**Kick-off: automatic turning machine for wound armatures**

A motor plant needs a machine that turns the outside of the lamination stack and the commutator of its wound armatures. It is doing this by hand-loaded lathe, and the brush noise of its motors varies too much. We expect to build about 10 machines a year.

**Work**
- Shaft 10 mm in diameter, 200 mm long. Stack 50 mm long, 40 to 55 mm in diameter. Commutator 22 mm long, 22 to 32 mm in diameter.
- 0.1 mm comes off each radius. Both turned faces must run true to the bearing journals within 0.01 mm. The slots between the commutator bars must leave free of burrs.
- One armature every 20 s, unattended.
- Steel and copper chips are sold separately, dry. Nobody should empty them more than once in an 8-hour shift.

**Site**
- Pallets arrive on the left and leave on the right. They are 320 x 158 mm, their undersides run 900 mm above the floor, and the shaft lies along the travel.
- Floor space: 4.5 m along the line by 3.3 m, doors shut.
- The hall crane lifts 3.2 t, and the machine must go in as one piece.
- Supplies: 400 V three-phase, 32 A; air at 6 bar that can sag to 5; central chip suction overhead in 70 mm pipes.
- The air carries conductive dust.
- Guarding follows ISO 13857. The operator sets up from the front and must see the cut.

**Money and shop**
- Selling price: 190,000 euros.
- We are a small special-machine builder with sheet-metal, welding and machining shops. Our largest mill takes 2 m, and there is no money for patterns or moulds.

## Design

## What the armature asks for

The hard number is 0.01 mm to the journals. I allow 50 N of cutting force on the stack and 10 N on the copper; both are estimates. The slots interrupt the stack cut, so I don't cut steel and copper together.

## Decisions

**1. Turn the armature on its own journals.** A collet adds its own runout, which can use up the whole 0.01 mm. Centres run true to the centre holes, not to the journals. So the journals lie in two V-blocks and a flat belt spins the stack from above. The blocks are carbide with diamond-faced flanks, because the journals slide in them; a pump oils them.

**2. Size the belt by its grip.** Two 40 mm idlers wrap the belt 75° round a 50 mm stack.
- At 195 N tension it seats the rotor with 2 × 195 × sin 37.5° = 237 N.
- At an assumed friction of 0.3 it passes about 75 N, one and a half times the stack's cut.
- The thrust leans about 22° from vertical, so the vees lean 20° to face it.
- On a 40 mm stack the belt is retensioned and the head stays at its height: 5 mm lower, its rear idler would hit the stack tool's chip nozzle. About 60° of wrap remains and passes about 60 N, little more than the cut. The journals' drag in the vees still comes off that and has to be worked out; at 240 N the belt would pass about 75 N and lift the head with about 50 N m, hardly more than on a 50 mm stack.
- On a 55 mm stack the set-up instructions call for 175 N: with 85° of wrap the belt still passes about 75 N.

**3. Swing the belt away for loading.** The belt, its 750 W motor and the idlers sit on a head that swings up 95°. A 50 mm air cylinder on a 60 mm lever holds it down on a stop screw. The belt lifts the head with 49 N m. At 5 bar the cylinder gives 982 N × 0.06 m = 59 N m.

**4. Give each metal its own tool unit.** The left unit turns steel with coated carbide, the right one copper with a diamond-tipped insert. Each has a ball screw of 5 mm lead on both axes.
- The 76 mm radial stroke reaches radii from 4 mm up.
- The stack tool should be able to park 14 mm beyond the shaft's end, clear of the work, and still reach the far end of the stack. That takes 129 mm, and the stroke is 152 mm.
- A laser gauge on each tool arm reads the work in place.

**5. Keep the chips apart from the start.** Each tool has a suction nozzle and each cut a hood beneath it, leading to separate cyclones with 15 l drawers. The stack's nozzle is stainless because steel chips are hot. The copper nozzle can be printed nylon.

**6. Deburr without moving the work.** A 100 mm nylon brush wheel advances on an air slide while the belt still turns the rotor. It presses with about 10 N, and the belt holds the journal next to the commutator down with 237 × 60/150 = 95 N.

**7. Load with two grippers.** They ride 130 mm apart on one overhead carriage: one takes the finished armature, the other sets down the raw one. A single gripper would add two trips of 1,260 mm at 1.5 m/s and two more lift cycles of 200 mm at 0.5 m/s, about 3.3 s. That breaks the 20 s. Nest and V-blocks hold the shaft at the same height, 980 mm, so one lift stroke serves both.

**8. Weld the bed.** A solid mineral-cast bed of the same envelope, 0.88 × 1.21 × 0.55 m, weighs about 1.4 t. The weldment of four 120 mm tubes, end plates and webs weighs about 410 kg. The cast bed would take the machine to about 3.7 t, over the crane's limit. A ground 40 mm steel plate on top carries the tool units, work holding and loader.

**9. Build the cabinet into the front right corner.** The chip separator and a service aisle lie behind it. Standing beside the machine, the 1,210 mm cabinet would bring the length to 5,160 mm. Its doors close on foam seals and a roof cooler removes the heat, so no dusty hall air is blown through.

**10. Keep hands out where pallets pass.** The conveyor runs along the back and leaves the front doors free for set-up. On the left a 360 mm sleeve puts the port's mouth about 860 mm from the nearest gate; ISO 13857 asks for 850 mm. Four locked doors and three emergency stops are wired to a safety relay in two channels.

## Making ten a year

- **Enclosure, cabinet, console:** sawn steel tube and laser-cut, folded sheet, mostly 2 mm, welded and painted. Holes in tubes are drilled in jigs.
- **Slide bases, saddles, tool carriages:** sawn from continuous-cast iron bar, milled, with ground seats. At 20 of each a year, the price leaves no room for patterns.
- **Bed and loader portal:** welded and stress-relieved before their seats are milled. The longest milled pad is 1,700 mm, inside the mill's 2 m.
- **Loader plates, brackets, pallet:** milled aluminium; on the loader it keeps the moving mass down.
- **Tool arms and work stands:** milled C45, blackened.
- **Gripper fingers:** O1 tool steel; only the vee is hardened and ground.
- **Commutator nozzle and brush guard:** sintered nylon powder, which gives their hollow shapes without a mould.
- **Windows:** 6 mm polycarbonate, routed. Guard panes lap the steel by 20 mm from inside, so a thrown part drives them into the frame.
- **Bought:** servos, screws, rails, cylinders, grippers, gauges, cyclones, cooler, locks and controls. One rail size, 20, serves the tool slides, loader and lifts.

## Order of assembly

1. Weld and paint the enclosure, bed, portal and cabinet; level the base.
2. Lay in the cable tray and slide the conveyor in from the right.
3. Build each tool unit aside and bolt it to the bed plate.
4. Fit the work holding, brush, belt head and loader, and align the V-blocks to the slides with a mandrel.
5. Set the complete bed in through the front opening by fork lift.
6. Fit the separator and valves, then the wired cabinet, cooler and roof fittings.
7. Glaze, hang the doors, fit console and stand, lay the lines, and test earthing and interlocks.

## Check against the brief

The model still lacks two changes that this table calls for before release: the cover over the tension rollers at the right port, and the camera aimed at the tool tips.

| Target | Verdict |
|---|---|
| Runout 0.01 mm | To be tested. The journals are the reference, but each tool tip hangs 177 mm in front of its carriage's middle and 136 mm beside it, which costs stiffness. |
| Armature range | Met for tool reach. New stack diameters need other fingers and a retensioned belt; belt grip at both ends of the range is to be tested. |
| Burr-free slots | To be tested. |
| 20 s each | To be tested. For the largest work I estimate 7.7 s for copper (20 mm at 0.06 mm a turn and 2,590 rpm), 5.4 s for steel (50 mm at 0.2 mm a turn and 2,780 rpm), 4 s for the exchange and 2 s for gauging and deburring: about 19 s. Cutting in sequence leaves little reserve. Unattended running isn't shown: at 480 m/min the steel insert cuts for 1,440 × 5.4 s = 2.2 h a shift. A grade that lasts has to be found by trial, since a much slower cut would break the 20 s. |
| Chips apart, one emptying a shift | Separate paths: met. Capacity: to be tested. Up to 9.8 kg of steel a shift fits 15 l only if the chips pack to 0.65 kg/l. |
| Pallets, 900 mm | Met: the belts' tops are at 900 mm. |
| 4.5 × 3.3 m | Met: 3.95 × 2.93 m with console and air set. |
| 3.2 t, one piece | Estimated at 2.7 t; to be weighed. Tapped blocks in the four outer posts take M20 hoist rings of 2.5 t. |
| 400 V, 32 A | Met: servos, conveyor and cooler are rated at 4.1 kW together; 6 kW, which allows for the control supply and losses, is about 9 A, or 14 A at a power factor of 0.6. |
| Air down to 5 bar | Met at the belt head: 59 N m against 49. On a 55 mm stack 195 N would lift it with about 55 N m, a thin margin, so the belt is set to 175 N there and lifts with only 49 N m. The head would leave its stop below about 4.2 bar, so a pressure switch guards it. The other cylinders are to be tested at 5 bar. |
| Suction | The 70 mm risers match; chip pick-up is to be tested. |
| Dust | Cabinet sealing is to be tested. The valve bay can't keep dust out, as its floor has an open cable slot; so the input station in it has to be dust-tight itself, which must be confirmed before release. |
| ISO 13857 at the ports | Gates: met, about 860 mm against 850 mm at the left port. Right port: missed. Its hood ends 360 mm inside the wall, and from there a hand can get round to the belts' tension rollers, about 0.5 m from the mouth. They need a cover before release; its shape, and how it follows a roller that is reset, have to be worked out. The enclosure's other openings have still to be checked against the standard's distances. |
| Front set-up, view of the cut | Set-up: met, two doors open onto tools, V-blocks, brush and belt. View: missed. The tools cut on the far side of the rotor, which hides their tips from the door windows; the belt head and the brush guard stand in the way too. Before release, a camera aimed at the tool tips must be added to show them on the console; a place for it clear of chips has to be found. |
| 190,000 euros | Not costed: bought parts must be quoted and shop hours priced before release. Bar-cut iron, welded tube, standard drives and the absence of moulds serve it. |

The belt's friction of 0.3 is the assumption I trust least. Oil from the V-blocks must not reach the stack, nor the chips, which are sold dry; whether it stays on the journals at full speed is to be tested.

design.py (build123d, millimetres) builds the pieces and their assembly, and ends with product, the parts list, where each made piece names the folder of its shop programs. Its other words: bodies: what moves as one, the first standing still; joins: how the copies of a body hold; joints: a tree, each at 0 in the pose drawn; stops: copies that meet at the end of a range; loops: pins that close a linkage; couples: gears, screws, belts and cables; springs: their two ends; cables: drawn only; order: each copy with the way it comes from, and how far; show: about six seconds of the product at work; yearly: how many are made in a year; spec: the ratings, loads, sizes and flows of such a product; drives: what moves each axis; tools: tool points with their payload. Part 1 of 9:

FILE: design.py
"""Automatic turning machine for the lamination stack and the commutator of wound armatures."""

import functools
import math
from contextlib import contextmanager

from build123d import *


def grid(us, vs):
    return [(u, v) for u in us for v in vs]


def pair(half, middle=0):
    return (middle - half, middle + half)


def corners(half_u, half_v, middle=(0, 0)):
    return grid(pair(half_u, middle[0]), pair(half_v, middle[1]))


def row(count, pitch, middle=0):
    return [middle + (k - (count - 1) / 2) * pitch for k in range(count)]


def polar(radius, angle, middle=(0, 0)):
    return (middle[0] + radius * math.cos(math.radians(angle)), middle[1] + radius * math.sin(math.radians(angle)))


def bolt_circle(d, angles=(45, 135, 225, 315), middle=(0, 0)):
    return [polar(d / 2, a, middle) for a in angles]


def shifted(spots, *middles):
    return [(u + a, v + b) for a, b in middles for u, v in spots]


def turned(spots):
    return [(v, u) for u, v in spots]


def span(ends):
    return ends[1] - ends[0]


def mid(ends):
    return (ends[0] + ends[1]) / 2


# ================================================================ sizes
# x = 0 is the cabinet's left side, y = 0 the front, z = 0 the floor.

# ---- screws
PITCH = {2.5: 0.45, 3: 0.5, 4: 0.7, 5: 0.8, 6: 1, 8: 1.25, 10: 1.5, 12: 1.75, 16: 2, 20: 2.5}
CLEAR = {2.5: 2.8, 3: 3.4, 4: 4.5, 5: 5.5, 6: 6.6, 8: 9, 10: 11, 12: 13.5, 16: 17.5}
COUNTERBORE = {4: 8, 5: 10, 6: 11, 8: 15, 10: 18, 12: 20}
CAP_HEAD = {2.5: 4.5, 3: 5.5, 4: 7, 5: 8.5, 6: 10, 8: 13, 10: 16, 12: 18}
CAP_KEY = {2.5: 2, 3: 2.5, 4: 3, 5: 4, 6: 5, 8: 6, 10: 8, 12: 10}
BUTTON_HEAD = {2.5: (4.7, 1.3), 4: (7.6, 2.2), 5: (9.5, 2.75), 6: (10.5, 3.3), 8: (14, 4.4)}
NUT = {4: (7, 3.2), 5: (8, 4.7), 6: (10, 5.2), 8: (13, 6.8), 10: (16, 8.4), 12: (18, 10.8), 16: (24, 14.8)}
BEARING = {3200: (10, 17.5, 30, 14), 6004: (20, 27, 42, 12)}  # bore, between the rings, outside, width
PLAY = 0.04  # off a shaft or spigot that slips into its bore
LEAD_IN = 0.6  # chamfer at the mouth of a bore that takes a bearing, shaft or spigot
SEAT_GRIP, JOURNAL_GRIP = 0.012, 0.01  # interference of a bearing's rings: seat N7, journal m5
JOURNAL_SLIP = 0.01  # off a journal that stands still under its load: g6
DOWEL_D, DOWEL_L, DOWEL_SEAT = 8, 24, 7.98  # the seat is reamed small for a press fit
KEY_W, KEYWAY_DEPTH = 6, 2.8  # DIN 6885, in the hub
BUFFER_D, BUFFER_H, BUFFER_STUD, WASHER_T = 14, 16, 15, 1.6
PRESS_NUT_HOLE, PRESS_NUT_SHANK = 6.4, 0.9  # M5
GLAND_L, PLUG_D, PLUG_L = 22, 15, 16  # cable gland M20 and sensor plug M12
BORE_RING_T, RING_GROOVE = 1.75, (44.5, 1.85)  # DIN 472, bore 42
SHAFT_RING = {10: (9.6, 1, 13.2), 20: (19, 1.2, 24.2)}  # DIN 471: groove, thickness, outside
MOTOR_CABLE, FLEX_R = 12, 130  # a cable that flexes is clamped on both sides of a bend of over ten diameters
CABLE_POST, LONG_CABLE_POST, CABLE_STUD, CABLE_GRIP = 70, 120, 11, 20

# ---- enclosure
X_LEFT, X_RIGHT, DEPTH = -1550, 1212, 2200
Z_BASE, Z_SILL, Z_LINTEL, Z_BAY, Z_ROOF = 40, 140, 1875, 1975, 2318
TUBE, WIDE = 50, 100
WALL, THICK_WALL, ARM_WALL = 3, 6, 8  # thick where hinges, locks and the arm are screwed on
TUBE_CORNER = {1: 2, 2: 4, 3: 6, 6: 9, 8: 12, 10: 15}  # outside radius by wall: cold-formed to 3, hot-finished above
SHEET, FLANGE, CORNER_GAP = 2, 25, 0.3
HAT_W, HAT_H, HAT_BRIM = 40, 20, 20  # stiffeners of doors and panels
CELL_X, OPENING = -800, 1400  # middle and width of the guard doors' opening
CABINET_W, CABINET_D = 1210, 500
POST_H, BAY_H = Z_ROOF - Z_BASE, Z_LINTEL - Z_SILL
LEFT_WALL_X, RIGHT_WALL_X = X_LEFT + TUBE / 2, X_RIGHT - TUBE / 2
LEFT_SPAN = (WIDE, DEPTH - WIDE)
RIGHT_SPAN = (CABINET_D + TUBE, DEPTH - WIDE)
REAR_SPAN, ROOF_SPAN = (-TUBE, X_RIGHT - TUBE), (X_LEFT + TUBE, -WIDE / 2)
LEFT_MULLION_Y, SLIDE_MULLION_Y, PORT_MULLION_Y = 785, 850, 1635
WINDOW_BAY = (WIDE, LEFT_MULLION_Y - TUBE / 2)
LEFT_BAY = (LEFT_MULLION_Y + TUBE / 2, PORT_MULLION_Y - TUBE / 2)
PORT_BAY = (PORT_MULLION_Y + TUBE / 2, DEPTH - WIDE)
NARROW_BAY = (RIGHT_SPAN[0], SLIDE_MULLION_Y - TUBE / 2)
DRUM_SPAN = (RIGHT_SPAN[0], DEPTH - TUBE)
JAMB_T, JAMB_TOP, THRESHOLD_T = 30, 1738, 15
UPPER_BAY, LIGHT_BAY, REAR_BAY = (Z_BAY, Z_ROOF - WIDE), (Z_BAY, Z_ROOF - JAMB_T), (Z_SILL, Z_ROOF - WIDE)
WAIST_Z, TOP_RAIL_Y = 1035, 57
PORT_W, PORT_H = 216, 120  # the ports' mouths, 850 or more from gates and loader (ISO 13857)
PORT_HOOD_L, DECK_Z = 360, 896
DECK_W, DECK_L, DECK_NOSE, DECK_TONGUE = 156, 200, 26, 90  # it ends under 5 from the belts (EN 619)
MAINS_AT, MAINS_D, AIR_AT, AIR_D = (380, 260), 40, (-520, 260), 22  # supplies in the rear panels
MAINS_CABLE, MAINS_DUCT_Y = 17, (1090, 1850)  # 5 x 6 mm2, under a cover on the floor
REAR_DOORWAY, REAR_LOCK_Z = (X_LEFT + TUBE, -650), 1100  # service door at the pallet gates
SERVICE_BAY, SERVICE_T = (REAR_DOORWAY[1] + TUBE, -WIDE), 3  # the panel beside it carries the air set
AIR_SET_AT, AIR_CABLE_AT = (-350, 1200), (-380, 1320)
LIFTING_BLOCK, LIFTING_THREAD = (TUBE - 2 * WALL, TUBE - 2 * ARM_WALL, 40), 20  # in the tops of the four outer posts
LEFT_LIFTING, RIGHT_LIFTING = grid([LEFT_WALL_X], (WIDE / 2, DEPTH - WIDE / 2)), grid([RIGHT_WALL_X], (CABINET_D + TUBE / 2, DEPTH - WIDE / 2))
PORT_GAP, PORT_LAP = 3, 62  # a port panel is this far clear of its bay all round, and laps sill and lintel
PORT_SCREW_Y = pair(150)
PORT_SCREWS = grid(PORT_SCREW_Y, pair((BAY_H + WIDE) / 2))
GROMMET_D, GROMMET_Z = 60, 205
BASE_BEAM, BASE_WALL = 100, 10
DRUM_BEAM_X = (600, 900)
LUG_L, LUG_W, LUG_T, LUG_Z = 90, 80, 20, 95
FOOT_Y, DRUM_FOOT_Y = (260, 1740), (700, 2040)
FLOOR_PLATE_T, FOOT_HOLE = 3, 20
VALVE_BAY_D, VALVE_BAY_T, VALVE_BAY_Z, BAY_SLOT_Y = 260, 3, 1964, 170
BAY_UNIT_X, BAY_UNIT_Z = (-1310, -960, -610), 2225
BAY_SLOT, BAY_PORTS = (960, 54, 22), ((10, 27), (12, 22), (12, 22))  # count and pitch of the ports
TUBE_HOLE_AT, TUBE_HOLE, CABLE_HOLE, ARM_HOLE = (-720, 200), 32, 20, 25  # in the roof and the arm's post
TRAY_X, TRAY_Y, TRAY_W, TRAY_H = (-1240, 650), 700, 200, 50
TRAY_LANES = row(13, 14, TRAY_Y)
MAIN_DUCT, DUCT_H, DUCT_LIP, BRANCH_DUCT, BRANCH_H = 120, 50, 40, 70, 30  # the frame's cable ducts
BAY_DUCT_X, BAY_DUCT_Y, BAY_DUCT_Z = (-1380, -120), TUBE + BAY_SLOT_Y, Z_LINTEL + 5
WALL_DUCT_X, WALL_DUCT_Y = X_LEFT + TUBE + BRANCH_DUCT / 2, (300, 1590)
TIE_SLOT, TIE_PITCH, TIE_IN = (10, 4), 200, 16
MULLION_DUCT_Y, MULLION_DUCT_Z = PORT_MULLION_Y - BRANCH_H / 2, (860, 1850)

# ---- doors and windows
DOOR_GAP = 4
GUARD_W, GUARD_H = 695, BAY_H - 2 * DOOR_GAP
GUARD_X, GUARD_Z = (DOOR_GAP + GUARD_W) / 2, (Z_SILL + Z_LINTEL) / 2
WINDOW, WINDOW_Z = (562, 708, 85), 1431  # over the gasket: width, height, corner radius
GASKET_LAP, GASKET_WEB, GASKET_FACE, PANE_T = 5, 11, 16, 6
PANE_LAP, PANE_BED, PANE_RIM = 20, 2, 4  # a guard pane laps the steel from inside, on a bed of rubber
HINGE_X, HINGE_OUT, HINGE_Z, LEAF_H, LEAF_W, LEAF_T = 699, 13, (303, 1707), 50, 46, 16
LEAF_SCREW_X, LEAF_SCREW_PITCH = 26, 26
STILE, DOOR_HAT_X, DOOR_HAT_Z = (40, 20), (8, 648), 620
GUARD_STUD_X, EARTH_Z = 610, 480
DOOR_STOP, GUARD_SWING = (80, 15, 20), {"left": 135, "right": 176}  # the doors open up to the console and to the cabinet
HANDLE_X, HANDLE_Z, TAG_Z = 49, 983, 1815
ROSE_HOLES = grid([0], pair(19))
GUARD_LOCK_X, GUARD_LOCK_HOLES = 70, grid(pair(12), [60])
KEY_HOLES = grid(pair(12), [-15])
RELEASE_Y, RELEASE_HOLE, GUARD_LOCK_T = 44, 12, 38  # a triangular key releases a lock without power
REAR_DOOR_W, REAR_DOOR_H = span(REAR_DOORWAY) - 2 * DOOR_GAP, span(REAR_BAY) - 2 * DOOR_GAP
KNUCKLE_D, KNUCKLE_L, KNUCKLE_OUT, REAR_HINGE_Z = 20, 60, 11, pair(750, mid(REAR_BAY))
GRIP, GRIP_AT = (34, 110), (70 - REAR_DOOR_W / 2, REAR_LOCK_Z - mid(REAR_BAY))
LID_D, PIVOT_IN, PIVOT_BACK, PIVOT_GAP = 22, 13, 12, 3  # flaps and cabinet doors turn on hidden pivots
REBATE, CENTRE_POST_X, CENTRE_POST_T = 11, (-30, 10), 8
LATCH_D, SQUARE_HOLE, TONGUE_T, TONGUE_PLAY = LID_D + SHEET + CENTRE_POST_T, 8.1, 5, 0.5
FLAP_W, FLAP_H = 694, Z_ROOF - Z_BAY - 2 * PIVOT_GAP
FLAP_X, FLAP_Z = (DOOR_GAP + FLAP_W) / 2, (Z_BAY + Z_ROOF) / 2
FLAP_PIVOT_X = FLAP_X + FLAP_W / 2 - PIVOT_IN
FLAP_PIVOTS = grid(pair(FLAP_PIVOT_X, CELL_X), [PIVOT_BACK])
LIGHT, LIGHT_X = (533, 240, 36), 361  # the upper windows
LIGHT_HOLES = corners(140, 135) + grid(pair(280), [0])
LIGHT_PANE, LIGHT_SEAL, LIGHT_GAP = (578, 286), 2.5, 2  # the gasket is squeezed by a fifth
SIDE_LIGHT_Y = (880, 1470)
FLAP_LOCKS, FLAP_SWING = grid([38], pair(126)), (117, 113)
SLIDE_Y, SLIDE_Z, SLIDE_X, SLIDE_T = (828, 1660), (142, 1836), 1297, 50
SLIDE_W, SLIDE_H = SLIDE_Y[1] - SLIDE_Y[0], SLIDE_Z[1] - SLIDE_Z[0]
COVER_W, COVER_L, COVER_Z = 116, 1660, (1838, 1958)
TRACK_T, TRACK_H, TRACK_Y, TRACK_Z = 25, 70, (10, 1650), 1915
TRACK_RAIL, TRACK_RAIL_Y, HANGER_Y = 1540, 849, (898, 1580)
TRACK_WALL, TRACK_HOLES, TRACK_ENDS = 3, grid(row(5, 340), [0]), grid(pair((TRACK_RAIL + BUFFER_D) / 2), [0])
TROLLEY_L, TROLLEY_H, TROLLEY_HOLES = 78, 30, grid(pair(18), [0])
SLIDE_TRAVEL = HANGER_Y[0] - TRACK_RAIL_Y + (TRACK_RAIL - TROLLEY_L) / 2
HANGER_T, HANGER_W, HANGER_HOLE, HANGER_SINK = 25, 60, 18, 12
COVER_SCREW_Y = row(3, 750, COVER_L / 2)
BOW_PITCH, BOW_Z = 180, 988
GUIDE_STUB, GUIDE_LEG_Z, GUIDE_BOLT_Z, GUIDE_PAD_Z, GUIDE_PAD_T = 41, (35, 135), 103, (45, 270), 8
GUIDE_TENON = (10, 4)  # in the leg's slot
SLIDE_LOCK_Z, BOLT_LOCK_HOLES = 1300, grid([0], pair(30))
STOP_BOX_Z, STOP_BOX_H = 1500, 55  # emergency stop inside the sliding door

# ---- cabinet
PLINTH_TOP, CABINET_TOP, CABINET_T, CARCASS_Y = 155, 2133, 3, LATCH_D
CABINET_H, CABINET_Z = CABINET_TOP - PLINTH_TOP, (CABINET_TOP + PLINTH_TOP) / 2
CABINET_DOOR_W, CABINET_DOOR_H, CABINET_DOOR_X = 594, CABINET_H - 2 * PIVOT_GAP, (301, 899)
CABINET_PIVOTS = grid((CABINET_DOOR_X[0] - CABINET_DOOR_W / 2 + PIVOT_IN, CABINET_DOOR_X[1] + CABINET_DOOR_W / 2 - PIVOT_IN), [PIVOT_BACK])
CABINET_FOOT_X, CABINET_FOOT_Y = pair(455, CABINET_W / 2), (120, 420)
CABINET_FEET = grid(CABINET_FOOT_X, CABINET_FOOT_Y)
FORK_POCKET, FORK_POCKETS = (140, 60), grid(pair(250), [-48])  # in the plinth's rear flange
CARCASS_FLANGE, SEAL_RAIL = 55, (4, 50)  # the faces that the doors' seals press on
CARCASS_OPENING = CABINET_W - 2 * CARCASS_FLANGE
LINER, LINER_D, LINER_X, LINER_RIM, LOCK_NOTCH = (562, 1932), 28, (313, 895), 40, (48, 160)
FOAM_W, FOAM_T, FOAM_IN, STRIP_SEAL, STRIP_GAP = 10, 6, 5, (9, 3), 2  # the foam is squeezed by a third
CAM_Y, CAM_T, CRANK_R = LID_D + SHEET + 0.1, 12, 26  # three-point latch
CAM_OUTLINE, CRANKS = [(-36, 10), (-36, -8), (10, -27), (27, -27), (27, -10), (12, 10)], bolt_circle(2 * CRANK_R, (180, -45))
LATCH_ROD, LATCH_ROD_X, LATCH_ROD_HOLES = (15, 6), (-10, 966), (0, 25)
ROD_GUIDE, ROD_GUIDE_Z = (27, 20, 3), pair(884, CABINET_Z)
RAMP_H, RAMP_ANGLE = 2.8, 30  # lead-in of the cam and the rods
CABINET_TIE_X, CABINET_TIE_Z = (156, 1006), (Z_LINTEL + WIDE / 2, Z_BASE + WIDE / 2)
CABINET_SWING, DEVICE_HOLE = (113, 133), 22.5
METER_AT, SWITCH_AT, STOP_AT, SELECTOR_AT, CABINET_LOCK_AT = (829, 1775), (997, 1575), (917, 1381), (997, 1381), (622, 1137)
ROD_GUIDE_X = CABINET_LOCK_AT[0] + CRANKS[1][0]
LAMPS_AT, PORTS_AT = grid((920, 997), [1777]), grid((858, 925), [1142])
RATING_AT, WARNING_AT = (720, 1975), (889, 898)
SWITCH_HOLES, PORT_HOLES, LOCK_HOLES = corners(60, 60), grid([0], pair(50)), grid([0], pair(55))
DOOR_DEVICE_SCREWS = shifted(SWITCH_HOLES, SWITCH_AT) + shifted(PORT_HOLES, *PORTS_AT) + shifted(LOCK_HOLES, CABINET_LOCK_AT)
LEGEND_T, KNOB_DROP = 2, -10
SWITCH_FLANGE_T = 8
MOUNT_W, MOUNT_H, MOUNT_T, MOUNT_Y = 1090, 1500, 3, 455
MOUNT_Z, MOUNT_HOLES = 1130, corners(520, 720)
DIN_L, DIN_Z, DUCT_Z = 1000, (600, 340, -520), (470, 200, -380)  # from the plate's middle
DIN_HOLES, DUCT_SLOTS = row(3, 480), (24, 40)
DRIVE_X, DRIVE_Z, DRIVE_HOLE = row(4, 110, -295), -90, 108
GLAND_AT = (300, 270)
GLAND_HOLES, ENTRY_WAYS, MAINS_WAY = corners(115, 25), grid(row(9, 17), row(3, 16)), (-90, 0)
COOLER_X, COOLER_Y, COOLER_W, COOLER_D, COOLER_H, COOLER_BOW = 610, 260, 594, 460, 415, 60
COOLER_HOLES, COOLER_LUG_T, COOLER_DISPLAY_Z = corners(COOLER_W / 2 + 25, 150), 4, 92
COOLER_NUTS = shifted(COOLER_HOLES, (COOLER_X, COOLER_Y))
WARM_AIR_WAY, COLD_AIR_D, COLD_AIR_AT = (240, 300), 100, grid(pair(200, COOLER_X), [COOLER_Y])
ROOF_OPENING = (900, 300)  # lets the cold air down, and a hand up to the hinge pins

# ---- roof
TOWER_AT, TOWER_POLE, TOWER_BASE, TOWER_TIER = (-1444, 120), 410, 75, 60
TOWER_HOLES = bolt_circle(54, (90, 210, 330))
RISER_D, RISER_L = 70, 320
DAMPER_NAMES, DAMPERS = ("copper damper", "steel damper"), ((-620, 450, 2457), (90, 610, 2592))
STUB_Z, DAMPER_SEAT, DAMPER_SWITCH_AT = 2250, 20, (-125, -25)

# ---- console
ARM_AT, ARM_Z, ARM_L, ARM_ANGLE, CONSOLE_ANGLE = (-1717, 50), 1775, 672, 30, 19
ARM_TUBE, ARM_TUBE_Z, ELBOW_REACH, ELBOW_SOCKET, ELBOW_SCREW_X = (56, 70), 82, 66, 34, -48
BRAKE_AT = (90, -34)
ARM_TUBE_WALL = 6
ARM_HOLES, ARM_WAY_Z, ELBOW_COVER_SCREW = corners(33, 40, (0, -85)), -70, (-40, 124)
CONSOLE_W, CONSOLE_H, CONSOLE_D, CONSOLE_TOP = 604, 640, 220, 1765
COUPLING_HOLES = bolt_circle(100)
DOUBLER, DOUBLER_Y = (CONSOLE_W - 4 * SHEET, 192, 6), -10  # under the console's top
PANEL_PC, PANEL_PC_Z = (358, 306), -212
PANEL_PC_HOLES, SCREEN, SCREEN_GAP = corners(170, 144), (252, 192), 1.2
BUTTON_X, BUTTON_Z = row(8, 58.5), (-476, -554)
KEY_SWITCH_AT = (-248, -195)
CAP_W, CAP_H, CAP_PEG, TRIM_T = 40, 36, 8, 8
CAP_AT = corners(CONSOLE_W / 2 - 18, CONSOLE_H / 2 - 18)
TRIM_HOLES = pair(220)
BACK_LIP, BACK_SCREWS = (24, CONSOLE_H - 30), corners(CONSOLE_W / 2 - 15, 240)  # the back lies on a lip of each side
SHELF_NOSE, SHELF_CHIN, SHELF_HEEL = (-262, -98), (-228, -138), (CONSOLE_D / 2, -32)  # y, z from the console's underside
KEYBOARD, KEYBOARD_HOLES = (330, 160), corners(157, 72)

# ---- stand
GRID_45, GRID_40, LIP_45, LIP_40, CORE_45, CORE_40 = 45, 40, 6, 4.5, 19, 15.5
STAND_AT, STAND_LEGS, STAND_W, STAND_Z, STAND_TOP = (-1856, 219), (164, 171.5), 423, (35, 948), 1058
STAND_TIE_X, STAND_TIE_L, GUSSET_HOLES, GUSSET_T = 189, 2 * STAND_LEGS[1] - GRID_45, (28, 62), 8
TRAY_SCREWS, KEY_HOLE = grid([0], pair(STAND_LEGS[1])), 8

# ---- bed; its sizes count from the station, the middle between the tool units on the rotor's axis
STATION = (-820, 620, 980)
PLATE_Z, PLATE_T, PLATE_W, PLATE_Y = 770, 40, 900, (-260, 1000)
CENTRE_H = STATION[2] - PLATE_Z
BED_Y, BED_END_T, BED_W = (-215, 955), 20, 880
BED_L, BED_WEB_H, BED_WEB_T = BED_Y[1] - BED_Y[0], 360, 12
BED_TUBE, BED_WALL, BED_TUBE_X, LOW_TUBE_X, LOW_TUBE_Z = 120, 8, 370, 230, 260
BED_BEAM_X = pair(BED_TUBE_X, STATION[0])
STRIP_W, STRIP_T, BED_FOOT = 80, 20, (2 * BED_TUBE_X + BASE_BEAM, 160, 20)
BED_TOP, BED_BOTTOM = PLATE_Z - PLATE_T - STRIP_T, Z_SILL + BED_FOOT[2]
BED_FOOT_Y, BED_FOOT_HOLES = (BED_Y[0] - BED_END_T / 2, BED_Y[1] + BED_END_T / 2), pair(52)
PLATE_SCREW_Y = row(4, 340, sum(BED_Y) / 2)
EYE_HOLES = corners(420, 370, (0, sum(BED_Y) / 2))
OIL_PUMP_AT, OIL_OUTLETS, SERVICE_HOLES = (-250, 520), row(3, 18, 56), grid(pair(70), [0])
AIR_SET_W, AIR_PORT, FITTING_L, BED_STUD_AT = 248, (-50, 51), 14, (400, 300)

# ---- profile rail 20 with square blocks
RAIL_W, RAIL_H, RAIL_PITCH, RAIL_SEAT = 20, 17.5, 60, 9
BLOCK_L, BLOCK_W, BLOCK_H = 78, 44, 30
BLOCK_HOLES = corners(18, 16)

# ---- feed axes: x runs along the screw from the channel's middle, z = 0 is the channel's floor
RADIAL_L, RADIAL_STROKE, RADIAL_RAIL, AXIAL_L, AXIAL_STROKE, AXIAL_RAIL = 310, 76, 250, 400, 152, 326
SLIDE_WIDE, FLOOR_T, CHANNEL_W, SEAT_H, SHOULDER_H, RAIL_Y = 170, 20, 76, 20, 3, 62
TABLE_Z, TABLE_T, SCREW_Z, LEAD = SEAT_H + BLOCK_H, 25, 25, 5
TABLE_BLOCKS = corners(45, RAIL_Y)
TABLE_HOLES = [(x + u, y + v) for x, y in TABLE_BLOCKS for u, v in BLOCK_HOLES]
HOUSING_L, HOUSING_W, HOUSING_HOLES = 40, 72, corners(12, 28)
NUT_HOLES = bolt_circle(38, (0, 45, 135, 180, 225, 315))  # ball nut 16
OIL_PORT_ANGLE, NUT_FLANGE = 22.5, (48, 10)  # DIN 69051: port M6 in the flange's rim
DISTRIBUTOR, DISTRIBUTOR_Z, NIPPLE_L = (60, 20, 18), 14, 4  # its screw lies this far over the table's underside
OIL_INLET_X, OIL_OUTLET_X, SADDLE_OIL_X = 18, row(5, 11), -130
FIXED_IN, FLOATING_IN = 17.5, 15
FIXED_HOLES, FLOATING_HOLES = corners(6.5, 23), grid([0], pair(23))  # BK 12, BF 12
END_T, END_Z, END_BORE, END_HOLES = 12, (-18, 68), 44, grid(pair(RAIL_Y), [-6])
LANTERN_L, BUFFER_Y = 46, 30
SERVO_60, SERVO_80, SHAFT_FLAT = bolt_circle(70), bolt_circle(90), 0.5
PILOT_60, PILOT_80, GEARBOX_PILOT, NUT_BORE = 50, 70, 80, 28
LANTERN_W, LANTERN_WINDOW = 64, (26, 30, 22, 6)
EAR_W, EAR_T, BASE_HOLES, TABLE_GRIP = 20, 15, corners(135, 96), 13
BASE_DOWELS, TOOL_ARM_DOWELS = [(-105, -96), (105, 96)], grid([0], pair(30))
UNIT_X, UNIT_Y = 215, 219  # middle of a radial base
STACK_TOOL_PARK = 70
TIP = (136, -177)  # tool tip from the carriage's middle, on the left unit
TOOL_ARM_HOLES, TOOL_ARM_SINK, TOOL_ARM_H = corners(30, 30), 26, CENTRE_H - 2 * (FLOOR_T + TABLE_Z) - TABLE_T
SHANK, SHANK_L, TOOL_OUT, TOOL_ARM_NOSE, SEAT_CORNER = 12, 80, 30, 90, 7
CLAMP_AT, CLAMP_X, CLAMP_L, CLAMP_T = (-19, 55), (-14, 18), 50, 12  # its place counts from the tip
CLAMP_RELIEF, CLAMP_CORNER = 1, 15
INSERT_R, INSERT_T, INSERT_HALF, INSERT_LEAN, INSERT_SINK = 3.175, 2.38, 27.5, 30.5, (3.7, 2.8, 0.8)  # DCMT 07 at 93 degrees
NOZZLE, NOZZLE_WALL, NOZZLE_MOUTH, NOZZLE_ANGLE = (24, 11), 1.5, (-15, 10, 6), 45  # its places count from the tip
NOZZLE_RUN, NOZZLE_RISE, NOZZLE_D = (80, 110, 135), 11, 25  # the flat duct, the transition and the hose's spigot end here
NOZZLE_SCREW, NOZZLE_PEG, NOZZLE_PEG_D, NOZZLE_EAR_T = (-75, 42), (-89, 56), 6, 6
CHIP_TUBE, CHIP_TUBE_WALL, CHIP_TUBE_MOUTH = (20, 10, 150), 1, (-13, 10, 6)  # the stack's nozzle takes hot steel chips
CHIP_TUBE_RISE, CHIP_SPIGOT_L = 4, 30  # it rises under the belt until its hose clears the arm
CHIP_FOOT, CHIP_FOOT_HOLES = (46, 30, 32), grid(pair(16.5), [-20])
CLAMP_HOLES = grid(CLAMP_AT[:1], pair(13, CLAMP_AT[1]))
GAUGE_W, GAUGE_L, GAUGE_T, GAUGE_EYE, GAUGE_HOLES = 44, 48, 20, 10, grid(pair(15), [12])  # emitter and receiver lie GAUGE_EYE off its middle
GAUGE_TILT, GAUGE_REACH, GAUGING_Y = 15, 135, 40  # with the tip at GAUGING_Y, the beam runs over the nozzle to the rotor's axis
BEAM_OFF = {"stack": 15, "commutator": 5}  # from the tip: each beam sweeps its whole cut, and the gauges never meet
GAUGE_POST, GAUGE_POST_Y, GAUGE_POST_SCREW, GAUGE_POST_GRIP = (40, 56, 45), 125, [(0, -16)], 18
GAUGE_TENON, GAUGE_SLOT_L, GAUGE_SLOT_DEPTH, GAUGE_SINK = (12, 3), 55, 4, 8

# ---- work and work holding
SHAFT_D, SHAFT_X, STACK_D, STACK_X, COMMUTATOR_D, COMMUTATOR_X = 10, (-135, 65), 50, (-70, -20), 28, (8, 30)
STACK_MID = sum(STACK_X) / 2
JOURNAL_X, STOP_STAND_X = (-101, 41), (-200, 135)  # inner faces of the V-blocks, and of the stands for stop and pusher
PUSHER_RANGE = (-3, 7)  # it meets the shaft with 3 of its stroke left
STOP_STROKE = 5  # stop and pusher both draw back for loading, so the armature has one x in its nest and in the vees
WORK_RAIL_X, WORK_RAIL_W, WORK_RAIL_H = (-300, 225), 100, 40
T_SLOT_W, T_SLOT_DEPTH, T_SLOT_FOOT, TENON_H = 14, 23, (24, 9), 4
WORK_RAIL_HOLES, WORK_RAIL_DOWELS = grid((-240, 160), pair(35)), [(-270, -35), (195, 35)]
STAND_H = CENTRE_H - WORK_RAIL_H
STAND_FOOT, STAND_T, STAND_BOLT_X, STEM_D = (90, 80, 25), 36, 64, 12
VEE_T, VEE_W, VEE_DROP, VEE_NECK, VEE_HOLES = 8, 30, 40, 16, grid(pair(8), [-27])
VEE_PLAY, VEE_CORNER = 0.02, 4  # between the shoulders of its stand
VEE_LEAN = 20  # the vee faces the belt's thrust; its steep rear flank holds the shaft down up to a cut of 90 N
HOOD_X, HOOD, HOOD_H, HOOD_FOOT_T, HOOD_HOLES = (STACK_MID, 13), (50, 60), 133, 3, grid([0], pair(41))
SPIGOT_D, SPIGOT_Z, SPIGOT_L = 40, 24, 60
BRUSH_D, BRUSH_W, BRUSH_BORE, BRUSH_STROKE = 100, 25, 10, 30
BRUSH_X = COMMUTATOR_X[0] + BRUSH_W / 2  # it sweeps the slots from the hooks to 3 beyond their open ends
BRUSH_BITE, BRUSH_SETTING = 1, 16  # the bristles' reach into the copper, and the play of the bracket's slots
BRUSH_AT = [round(v) for v in polar((BRUSH_D + COMMUTATOR_D) / 2 - BRUSH_BITE, 170, (-BRUSH_STROKE, 0))]  # before the commutator, drawn back
BRUSH_BRACKET_X, BRUSH_BRACKET_T, BRUSH_HOLES = 57, 12, grid(pair(18, 48), [-14])
BRUSH_CROWN, BRUSH_CLAMP_AT = 76, (BRUSH_BRACKET_T / 2, -15)  # the bracket's top over the wheel's axis, and the cable clamp on it
BRUSH_CABLE_Z = STATION[2] + BRUSH_AT[1] + BRUSH_CROWN + CABLE_POST
AIR_SLIDE_AT, AIR_SLIDE_L, AIR_SLIDE_H, AIR_SLIDE_FOOT, AIR_SLIDE_HOLES = (48, -23), 120, 42, 10, [(-42, -45), (42, 45)]  # from the bracket
BRUSH_GUARD_D, BRUSH_GUARD_W, BRUSH_GUARD_T, BRUSH_GUARD_EAR, BRUSH_GUARD_HOLES = 118, 72, 3, 6, grid([0], pair(67))

# ---- belt head: u to the back and v up from its pivot, w along the rotor from the plate's right face
HEAD_AT, HEAD_T, HEAD_TOP, HEAD_SWING = (STACK_MID - 15, -240, 40), 12, 120, 95
ROTOR_UV = (-HEAD_AT[1], -HEAD_AT[2])
MOTOR_UV, IDLER_UV, CRANK_UV, HEAD_CLAMP_UV = (80, 75), ((186, -40), (284, -4)), (-60, 55), (100, -15)
PULLEY_D, IDLER_D, PULLEY_W, PULLEY_OFF, BELT_W, BELT_T, TAKE_UP = 60, 40, 26, 2, 20, 1.5, 16
IDLER_SHOULDER = (PULLEY_W - BEARING[3200][3]) / 2
HEAD_OUTLINE = [(-80, 40), (-24, -40), (140, -40), (166, -66), (200, -66), (210, -24), (268, -18), (306, -18), (306, 24), (125, HEAD_TOP), (35, HEAD_TOP), (-80, 78)]
BELT_GUARD_U, BELT_GUARD_W, BELT_GUARD_HOLES = (42, 118), 37, grid(pair(23, MOTOR_UV[0]), [-HEAD_T / 2])
HUB_HOLES, HUB_T, HUB_BORE = bolt_circle(40), 10, 16
STUD_OUT, STUD_PLAIN, STUD_SLOT = 18, 9, (1.5, 1.5)  # behind the plate; without thread; width and depth of the slot for a screwdriver
STUD_HOLE, IDLER_COLLAR, SLOT_WASHER = 10.2, (24, 6), (28, 4)  # collar and washer bridge the slot: under 100 MPa at 20 kN
EYE_PIN, EYE_COLLAR, EYE_FLATS, EYE_CLIP = 16, 28, 24, (12, 1.3, 23)  # DIN 6799: groove, thickness, outside
PILLAR_W, PILLAR_R, PILLAR_OFF = 70, 32, HEAD_T + HUB_T + 2
HEAD_FOOT, HEAD_FOOT_U = (120, 130, 20), 42
PILLAR_H = CENTRE_H + HEAD_AT[2] - HEAD_FOOT[2]
PILLAR_MID = -PILLAR_OFF - PILLAR_W / 2
PILLAR_HOLES, HEAD_FOOT_HOLES = corners(28, 18, (30, 0)), corners(44, 50, (HEAD_FOOT_U, 0))
STOP_U, STOP_V, STOP_ARM_V, STOP_ARM_T, STOP_ARM_HOLES = 95, -40, (-110, -80), 30, grid((-8, 20), [-95])
CYLINDER_BORE, CYLINDER_ROD, CYLINDER_W, CYLINDER_BARREL = 50, 20, 64, 58  # ISO 15552
CYLINDER_L, CYLINDER_STROKE, EYE_D, EYE_W, EYE_OFF = 488, 125, 42, 21, 8
CYLINDER_SPARE = 4  # stroke that is left when the head lies on its stop screw
CYLINDER_CAPS, CYLINDER_CAP_L, CYLINDER_FITTING = (27, CYLINDER_STROKE + 101), 32, 20
CYLINDER_PORTS, BORE_END = [z + CYLINDER_CAP_L / 2 for z in CYLINDER_CAPS], CYLINDER_CAPS[1] - 6
ANCHOR_T, ANCHOR_REACH, ANCHOR_HOLES = 28, BED_Y[0] - BED_END_T - HEAD_AT[1] - CRANK_UV[0], grid(pair(14), [-32])

# ---- loader
COLUMN_X, COLUMN_Y, COLUMN, COLUMN_WALL = -490, (470, 1500), 100, 6
COLUMN_FOOT, COLUMN_FOOT_T, COLUMN_HOLES = 200, 20, corners(76, 76)
BEAM, BEAM_Y, BEAM_TOP, BEAM_CAP_T, VENT_D = (150, 100), (400, 2100), 1350, 5, 8
PAD_X, PAD_T = (-122, 76), 20  # from the beam's middle
PAD_TOP, BEAM_L, BEAM_MID = BEAM_TOP + PAD_T, BEAM_Y[1] - BEAM_Y[0], sum(BEAM_Y) / 2
LOADER_RAIL, LOADER_RAIL_X = 1630, 55
RACK_L, RACK_X, RACK_H, PINION_D = 1500, -123, 24, 50  # RACK_X: the pitch line
PINION_AT = (RACK_X - PINION_D / 2, -40)
PINION_SEAT, PINION_W, PINION_L, PINION_HUB = 18, 22, 38, 40  # the shaft's shoulder from the gearbox's face
GEARBOX_HOLES, GEARBOX_FLANGE_T = bolt_circle(100), 10  # planetary square 90
FELT_D = 12
LUBRICATOR_AT = (RACK_X - FELT_D / 2, 70)
RACK_HOLES = grid([RACK_X + 13], row(12, 125, PINION_AT[1]))
CARRIAGE_X, CARRIAGE_L, CARRIAGE_T = (-210, 165), 200, 15
CARRIAGE_BLOCKS = corners(LOADER_RAIL_X, 60)
CARRIAGE_HOLES = [(x + v, y + u) for x, y in CARRIAGE_BLOCKS for u, v in BLOCK_HOLES]
CARRIAGE_TOP = PAD_TOP + BLOCK_H + CARRIAGE_T
CONVEYOR_Y, GRIPPER_Y, LIFT_STROKE, OVERTRAVEL = 1880, 65, 200, 6
LOADER_Y = (STATION[1] - GRIPPER_Y - OVERTRAVEL, CONVEYOR_Y + GRIPPER_Y + OVERTRAVEL)
LOADER_POSE, LOADER_WAIT = STATION[1] + GRIPPER_Y, 130  # it waits further back while the belt head swings
CHAIN_D, CHAIN_R, CHAIN_X, CHAIN_SPARE = 48, 125, -370, 30  # energy chain, and what stays straight at the travel's end
CHAIN_BRACKET, CHAIN_BRACKET_HOLES, CHAIN_GRIP = (78, 40, 56), grid(pair(32), [0]), 8
CHAIN_FIXED_Y, CHAIN_DRIVER_AT = 1490, (CHAIN_X - COLUMN_X, 70)  # its brackets, in the trough and under the carriage
TROUGH_X, TROUGH_Y, TROUGH_T = COLUMN_X + (COLUMN + MAIN_DUCT) / 2, (440, 1530), 3
TROUGH_Z = CARRIAGE_TOP - CARRIAGE_T - CHAIN_D - 2 * CHAIN_R - TROUGH_T
END_STOP, END_STOP_HOLES, END_STOP_SINK, ABSORBER_OUT = (60, 20, 60), grid(pair(20), [0]), 22, 25
END_STOP_Y = (LOADER_Y[1] - LOADER_Y[0] + CARRIAGE_L + END_STOP[1]) / 2 + ABSORBER_OUT
GRIPPER_X = STATION[0] + STACK_MID
LIFT_Z = 1300  # top of the gripper plates; the lifts' sizes count from there, on the grippers' middle
LOADER_PLATE_X, LOADER_PLATE_Z, LOADER_PLATE_T = (-215, 160), (5, 360), 20
WEB_T, WEB_FOOT_X, WEB_HOLES = 25, (-190, -90, 40), corners(25, 70, (-258, 100))
LIFT_RAIL, LIFT_RAIL_X, LIFT_BLOCK_Z = 370, 28, (45, 125)
LIFT_BLOCK_HOLES = [(LIFT_RAIL_X + v, z + u) for z in LIFT_BLOCK_Z for u, v in BLOCK_HOLES]
LIFT_BAR_X, LIFT_BAR_T, LIFT_BAR_HOLES = (6, 56), 15, (26, 47)
LIFT_BAR_Y, COUPLER_L, LIFT_PORTS, LIFT_REEDS = -LOADER_PLATE_T / 2 - BLOCK_H, 72, (8, LIFT_STROKE + 59), (30, LIFT_STROKE + 30)
LIFT_CYLINDER_AT, LIFT_MOUNT, LIFT_MOUNT_Z, LIFT_MOUNT_HOLES, LIFT_MOUNT_SINK = (-35, -40), (54, 52, 20), 95, pair(19), 24
GRIPPER_PLATE_T, GRIPPER_H, GRIPPER_HOLES = 15, 50, corners(11, 30, (0, -GRIPPER_Y))
JAW_Y, JAW_STROKE, JAW_OUT, JAW_PINION_D = 26, 6, 18, 6
JAW_GRIP = 5  # the fingers meet the raw stack here; the rest of the stroke follows it down to 48.3
FINGER_T, FINGER_ROOT, FINGER_W, FINGER_TIP, FINGER_VEE, FINGER_HOLES = 16, 11, 22, 18, 120, grid(pair(5.5), [-10])
FINGER_APEX = STACK_D / 2 / math.sin(math.radians(FINGER_VEE / 2)) + JAW_GRIP - JAW_Y
GRIP_DROP = LIFT_Z - GRIPPER_PLATE_T - GRIPPER_H - LIFT_STROKE - STATION[2]
LOADER_VALVES_AT, REGULATOR_AT, SENSOR_BOXES_AT = (112, 62), (-100, 160), grid([-185], (100, 270))
UPRIGHT_HOLES = grid([0], pair(42))
LOADER_DUCT_HOLES = grid((-180, 120), [0])
AMPLIFIER, AMPLIFIER_AT, AMPLIFIER_HOLES = (230, 75, 60), (-665, 1062), grid(pair(90), [0])
AMPLIFIER_ARM_X, AMPLIFIER_ARM_H, AMPLIFIER_ARM_T = (-110, 205), 60, 8

# ---- conveyor
PULLEY_IN = 51  # from each port's mouth: a pallet bridges about 100 to the line's next pulley, under a third of its length
CONVEYOR_X = (X_LEFT - SHEET - PORT_HOOD_L + PULLEY_IN, X_RIGHT + SHEET - PULLEY_IN)  # the pulleys' axes
CONVEYOR_Z, TRACK_HALF = 854, 60  # their height, and half the belts' distance
ROLLER_D, ROLLER_W, BAND_W, BAND_T, CHEEK_PLAY = 88, 27, 25, 2, 3
BAND_RIB, RIB_GROOVE = (6, 3), (6.4, 3.5)  # width and depth of the rib that tracks a belt, and of its groove
SHAFT_BODY, SET_FLAT, WORM_BORE, KEY_SEAT = 25, (12, 1), 14, (5, 30, 3)
CONVEYOR_MID, SIDE_L = sum(CONVEYOR_X) / 2, CONVEYOR_X[1] - CONVEYOR_X[0] - 100
SIDE_OUT, BAND_TOP = TRACK_HALF + GRID_40 / 2, CONVEYOR_Z + ROLLER_D / 2 + BAND_T
LEG_X = (BED_BEAM_X[0], DRUM_BEAM_X[1])
TENSIONER_AT, TENSIONER_D = (LEG_X[1], -85), 40  # set 160 lower in the leg's slot, it takes up 80 of its belt, 1.3%
LEG_FOOT, LEG_FOOT_HOLES = (60, 160, 15), grid([0], pair(62))
LEG_L = CONVEYOR_Z + 10 - Z_SILL - LEG_FOOT[2]
CHEEK_T, CHEEK_HOLES, WORM_HOLES, WORM_SINK = 15, grid([110], pair(GRID_40 / 2)), bolt_circle(65, (0, 90, 180, 270)), 7
CHEEK_X, CHEEK_BORE, WORM_FLANGE = (-42, 142), 36, (80, 15)  # the output flange keeps the motor's barrel 12 beside the belt
MOTOR_SEAT = SIDE_OUT + CHEEK_T + WORM_FLANGE[1]
GUIDE_L, GUIDE_T, GUIDE_Z, GUIDE_HOLES = span(CONVEYOR_X) - 2 * CHEEK_X[1] - 10, 3, (5, 55), row(4, 870)  # from cheek to cheek
PALLET, PALLET_X, PALLET_PITCH = (320, 158, 15), STATION[0] + mid(SHAFT_X), 360
CRADLE_X, CRADLE_T, CRADLE_W, CRADLE_HOLES = pair(85), 16, 50, grid([0], pair(17))
NEST_PLAY, NEST_WALL, NEST_LEAD = 0.5, 12, (4, 12)  # at each end of the shaft; width and height of the end wall's lead-in
GATE_NOTCH = (60, 16)  # in the tail, so that a gate can rise between two pallets that touch
PALLET_BUSH, STRIKER, STRIKER_SHANK, STRIKER_Z, PRESS = (18, 12), (10, 6), (6, 8), 6, 0.02  # diameter and length of each; their seats are PRESS smaller
GATE_X = [PALLET_X - behind + PALLET[0] / 2 + STRIKER[1] + 6 for behind in (0, PALLET_PITCH)]
GATE_STROKE, PIN_STROKE, GATE_HOLES, LOCATING_HOLE = 10, 14, pair(18), 12

# ---- chip separator
SEPARATOR_AT = (mid(DRUM_BEAM_X), 1590)  # along the conveyor: it leaves a way of 535 in from the sliding door
SEPARATOR_HOLES, CYCLONE_Y, CYCLONE_TURN, DRAWER_PULL = corners(160, span(DRUM_BEAM_X) / 2), {"copper": -180, "steel": 180}, 60, 300
CYCLONE_INLET, CYCLONE_BRANCH, CYCLONE_TOP = (-170, 85, 1045), (-140, 85, 985), 1150
CHIP_BIN, CHIP_BIN_Z = (250, 240, 260), 300

# ---- materials and finishes
GREY, BLACK, DARK = "#c6c6c0 paint", "black plastic", "#3a3c3e paint"
FRAME_STEEL = dict(material="mild steel S235", finish=GREY)
BED_STEEL = dict(material="mild steel S235", finish="#7d8280 paint")
SHEET_STEEL = dict(material="steel DC01", finish=GREY)
ZINC_SHEET = dict(material="galvanised steel DX51D", finish="zinc steel")
PLATED_STEEL = dict(material="mild steel S235", finish="zinc steel")
BLACK_STEEL = dict(material="steel C45", finish="blackened steel")
BRIGHT_STEEL = dict(material="steel C45", finish="steel")
IRON = dict(material="cast iron GJL-300", finish="steel")
ALUMINIUM = dict(material="aluminium 6061-T6", finish="aluminium")
PROFILE = dict(material="aluminium 6063-T6", finish="aluminium")
STAINLESS = dict(material="stainless steel 304", finish="stainless steel")
PANE = dict(material="PC", finish="clear")
PRINTED = dict(material="PA12", finish=BLACK)


# ================================================================ features
PIECES = {}
_threads = []
CUT = Mode.SUBTRACT
ON_FACE = (Align.CENTER, Align.CENTER, Align.MIN)
IN_FACE = (Align.CENTER, Align.CENTER, Align.MAX)
MIDDLE = [(0, 0)]


def listed(name, **entry):
    """Enters a piece in the parts list, with the threads that its function draws."""
    PIECES[name] = entry

    def enter(function):
        @functools.cache
        @functools.wraps(function)
        def build():
            _threads.clear()
            shape = function()
            if _threads:
                entry["threads"] = list(_threads)
            return shape

        return build

    return enter


def made(name, **entry):
    return listed(name, folder=name.lower().replace(" ", "_"), **entry)


def bought(name, what, grams, finish="steel", material="steel", **entry):
    return listed(name, bought=what, grams=grams, finish=finish, material=material, **entry)


def frame(origin, x, z):
    return Plane(origin, x, z).location


# Places on the six sides of a piece; each place's z points out of the face.
def top(z, spots=MIDDLE):
    return [Pos(x, y, z) for x, y in spots]


def under(z, spots=MIDDLE):
    return [frame((x, y, z), (1, 0, 0), (0, 0, -1)) for x, y in spots]


def front(y, spots=MIDDLE):
    return [frame((x, y, z), (1, 0, 0), (0, -1, 0)) for x, z in spots]


def back(y, spots=MIDDLE):
    return [frame((x, y, z), (-1, 0, 0), (0, 1, 0)) for x, z in spots]


def right(x, spots=MIDDLE):
    return [frame((x, y, z), (0, 1, 0), (1, 0, 0)) for y, z in spots]


def left(x, spots=MIDDLE):
    return [frame((x, y, z), (0, -1, 0), (-1, 0, 0)) for y, z in spots]


def point(place, x=0, y=0, z=0):
    return [round(v, 3) for v in (place * Pos(x, y, z)).position]


def heading(place, x=0, y=0, z=1):
    return [round(v, 5) for v in (place * Pos(x, y, z)).position - place.position]


def block(xs, ys, zs, mode=Mode.ADD):
    with Locations((min(xs), min(ys), min(zs))):
        Box(abs(xs[1] - xs[0]), abs(ys[1] - ys[0]), abs(zs[1] - zs[0]), align=Align.MIN, mode=mode)


def boss(places, d, height):
    with Locations(*places):
        Cylinder(d / 2, height, align=ON_FACE)


def bore(places, d, depth):
    with Locations(*places):
        Cylinder(d / 2, depth, align=IN_FACE, mode=CUT)


def fit_bore(places, d, depth):
    bore(places, d, depth)
    with Locations(*places):
        Cone(d / 2, d / 2 + LEAD_IN, LEAD_IN, align=IN_FACE, mode=CUT)


def oblong(w, h, r=0):
    with BuildSketch(mode=Mode.PRIVATE) as sketch:
        RectangleRounded(w, h, r) if r else Rectangle(w, h)
    return sketch.sketch


def outline(spots, r=0, *only):
    """A polygon, its corners rounded by r: all, or only the ones given."""
    with BuildSketch(mode=Mode.PRIVATE) as sketch:
        Polygon(*spots, align=None)
        if r:
            fillet([sketch.vertices().sort_by_distance(spot)[0] for spot in only] or sketch.vertices(), r)
    return sketch.sketch


def raise_on(places, sketch, height, mode=Mode.ADD):
    """Extrudes a sketch out of each of these parallel places, or into it if the height is negative."""
    extrude([face for place in places for face in (place * sketch).faces()], height, dir=heading(places[0]), mode=mode)


def pad(places, w, h, height, r=0):
    raise_on(places, oblong(w, h, r), height)


def pocket(places, w, h, depth, r=0):
    raise_on(places, oblong(w, h, r), -depth, CUT)


def spin(profile, mode=Mode.ADD):
    """Revolves (radius, z) corners about z."""
    revolve((Plane.XZ * outline(profile)).faces(), Axis.Z, mode=mode)


def steps(start, *rounds, lead=0.5):
    """A turned shaft along z from start, as (diameter, z of its end) in turn, with both ends chamfered."""
    profile, z = [(0, start)], start
    for d, end in rounds:
        profile += [(d / 2, z), (d / 2, end)]
        z = end
    first, last = profile[1][0], profile[-1][0]
    spin([profile[0], (first - lead, start), (first, start + lead), *profile[2:-1], (last, z - lead), (last - lead, z), (0, z)])


def thread(places, m, length, male=False, pitch=None):
    _threads.extend({"male": male, "d": m, "pitch": pitch or PITCH[m], "from": point(p), "to": point(p, z=-length)} for p in places)


def tap_through(places, m, depth, pitch=None):
    bore(places, m, depth)
    thread(places, m, depth, pitch=pitch)


def tap(places, m, depth):
    """Blind thread; the core is drilled three pitches deeper."""
    tap_through(places, m, depth)
    bore(places, round(m - PITCH[m] + 0.01, 1), depth + 3 * PITCH[m])

def clear(places, m, depth, sink=0):
    """Clearance hole for a screw, counterbored if sink is given."""
    bore(places, CLEAR[m], depth)
    if sink:
        bore(places, COUNTERBORE[m], sink)


def box_tube(places, w, h, length, wall=WALL):
    pad(places, w, h, length, TUBE_CORNER[wall])
    raise_on(places, oblong(w - 2 * wall, h - 2 * wall, TUBE_CORNER[wall] - wall), length, CUT)


def round_tube(d, wall, length):
    boss(top(0), d, length)
    bore(top(length), d - 2 * wall, length)


def folded(spots, t):
    """Section of a sheet that follows these corners, its thickness to their left; inside bend radius t."""
    line = [Vector(*s) for s in spots]
    ways = [(b - a).normalized() for a, b in zip(line, line[1:])]
    normals = [Vector(-w.Y, w.X) for w in ways]
    other = [p + (a + b) * (t / (1 + a.dot(b))) for p, a, b in zip(line, normals[:1] + normals, normals + normals[-1:])]
    with BuildSketch(mode=Mode.PRIVATE) as sketch:
        Polygon(*[(p.X, p.Y) for p in line + other[::-1]], align=None)
        for k in range(1, len(line) - 1):
            radii = (2 * t, t) if ways[k - 1].cross(ways[k]).Z > 0 else (t, 2 * t)
            for corner, r in zip((line[k], other[k]), radii):
                fillet(sketch.vertices().sort_by_distance(corner)[0], r)
    return sketch.sketch


def tray(w, h, depth, t=SHEET, lip=None, edge=None, rebate=0):
    """A sheet w x h, its face at z = 0, folded back on four sides; the corners are relieved, lapped and welded.

    lip, edge: a shorter lower or left flange; rebate: a further fold outward on the right one."""
    relief, outward = 2 * t + 0.5, [(w / 2 + rebate, -depth)] if rebate else []
    lip, edge, between = lip or depth, edge or depth, pair(w / 2 - t - CORNER_GAP)
    raise_on(front(h / 2 - relief), folded(outward + [(w / 2, -depth), (w / 2, 0), (-w / 2, 0), (-w / 2, -edge)], t), h - 2 * relief)
    raise_on(right(relief - w / 2), folded([(h / 2, -depth), (h / 2, 0), (-h / 2, 0), (-h / 2, -lip)], t), w - 2 * relief)
    block((w / 2 - t, w / 2), pair(h / 2), (-relief, -depth + (relief - t if rebate else 0)))
    block((t - w / 2, -w / 2), pair(h / 2), (-relief, -edge))
    block(between, (h / 2 - t, h / 2), (-relief, -depth))
    block(between, (t - h / 2, -h / 2), (-relief, -lip))


def hat(length):
    """A stiffener along x, its brims spot-welded to a sheet at z = 0."""
    half = [(HAT_W / 2, HAT_H), (HAT_W / 2, 0), (HAT_W / 2 + HAT_BRIM, 0)]
    with BuildPart() as p:
        raise_on(right(-length / 2), folded([(-u, v) for u, v in half[::-1]] + half, SHEET), length)
    return p.part


def inset(window, by):
    return oblong(window[0] - 2 * by, window[1] - 2 * by, window[2] - by)


def slotted_section(size, cells=1):
    """Aluminium profile: slot I8 on grid 40 or slot B10 on grid 45, its cells side by side along y."""
    mouth, lip, core, wide, hole = {GRID_40: (8.2, LIP_40, CORE_40, 20, 6.8), GRID_45: (10.2, LIP_45, CORE_45, 20, 10.2)}[size]
    face = size / 2
    half = [(face, mouth / 2), (face - lip, mouth / 2), (face - lip, wide / 2), (core / 2 + 5, wide / 2), (core / 2, wide / 2 - 5)]
    slot = half + [(u, -v) for u, v in half[::-1]]
    middles = row(cells, size)
    with BuildSketch(mode=Mode.PRIVATE) as sketch:
        RectangleRounded(size, size * cells, 3)
        with Locations(*grid([0], middles)):
            Circle(hole / 2, mode=CUT)
        with Locations(*[Location((0, y, 0), a) for y, a in grid(middles, (0, 180)) + [(middles[-1], 90), (middles[0], 270)]]):
            Polygon(*slot, align=None, mode=CUT)
        if cells > 1:
            RectangleRounded(size - 8, 14, 2, mode=CUT)
    return sketch.sketch


def rail_holes(length):
    return row((length - 30) // RAIL_PITCH + 1, RAIL_PITCH)


def belt_section(wheels, t):
    """A belt round wheels (middle, radius), anticlockwise; a negative radius presses on its outside."""
    with BuildSketch(mode=Mode.PRIVATE) as sketch:
        for grow, mode in ((t, Mode.ADD), (0, CUT)):
            rims = [(Vector(*c), r + grow if r > 0 else r - t + grow) for c, r in wheels]
            spans = []
            for (a, ra), (b, rb) in zip(rims, rims[1:] + rims[:1]):
                out = (b - a).normalized().rotate(Axis.Z, -math.degrees(math.acos((ra - rb) / (b - a).length)))
                spans.append((a + out * ra, b + out * rb))
            with BuildLine():
                for (a, b), (c, _) in zip(spans, spans[1:] + spans[:1]):
                    Line(a, b)
                    TangentArc(b, c, tangent=b - a)
            make_face(mode=mode)
    return sketch.sketch


# ================================================================ standard parts
def hexagon(flats):
    with BuildSketch(mode=Mode.PRIVATE) as sketch:
        RegularPolygon(flats / 2, 6, major_radius=False)
    return sketch.sketch


def make_cap_screw(m, length):
    with BuildPart() as p:
        steps(-length, (m, 0), (CAP_HEAD[m], m), lead=m / 10)
        raise_on(top(m), hexagon(CAP_KEY[m]), -0.55 * m, CUT)
    return p.part


def make_button_screw(m, length):
    d, h = BUTTON_HEAD[m]
    with BuildPart() as p:
        spin([(0, -length), (m / 2, -length), (m / 2, 0), (d / 2, 0), (d / 2, 0.15 * h), (0.45 * d, 0.4 * h), (0.2 * d, h), (0, h)])
        raise_on(top(h), hexagon(0.6 * m), -0.6 * h, CUT)
    return p.part


def make_hex_bolt(m, length):
    with BuildPart() as p:
        boss(under(0), m, length)
        raise_on(top(0), hexagon(NUT[m][0]), 0.64 * m)
    return p.part


def make_set_screw(m, length):
    with BuildPart() as p:
        steps(-length, (m, 0), lead=m / 10)
        raise_on(top(0), hexagon(m / 2), -m / 2, CUT)
    return p.part


def make_nut(m):
    with BuildPart() as p:
        raise_on(top(0), hexagon(NUT[m][0]), NUT[m][1])
        bore(under(0), m, NUT[m][1])
    return p.part
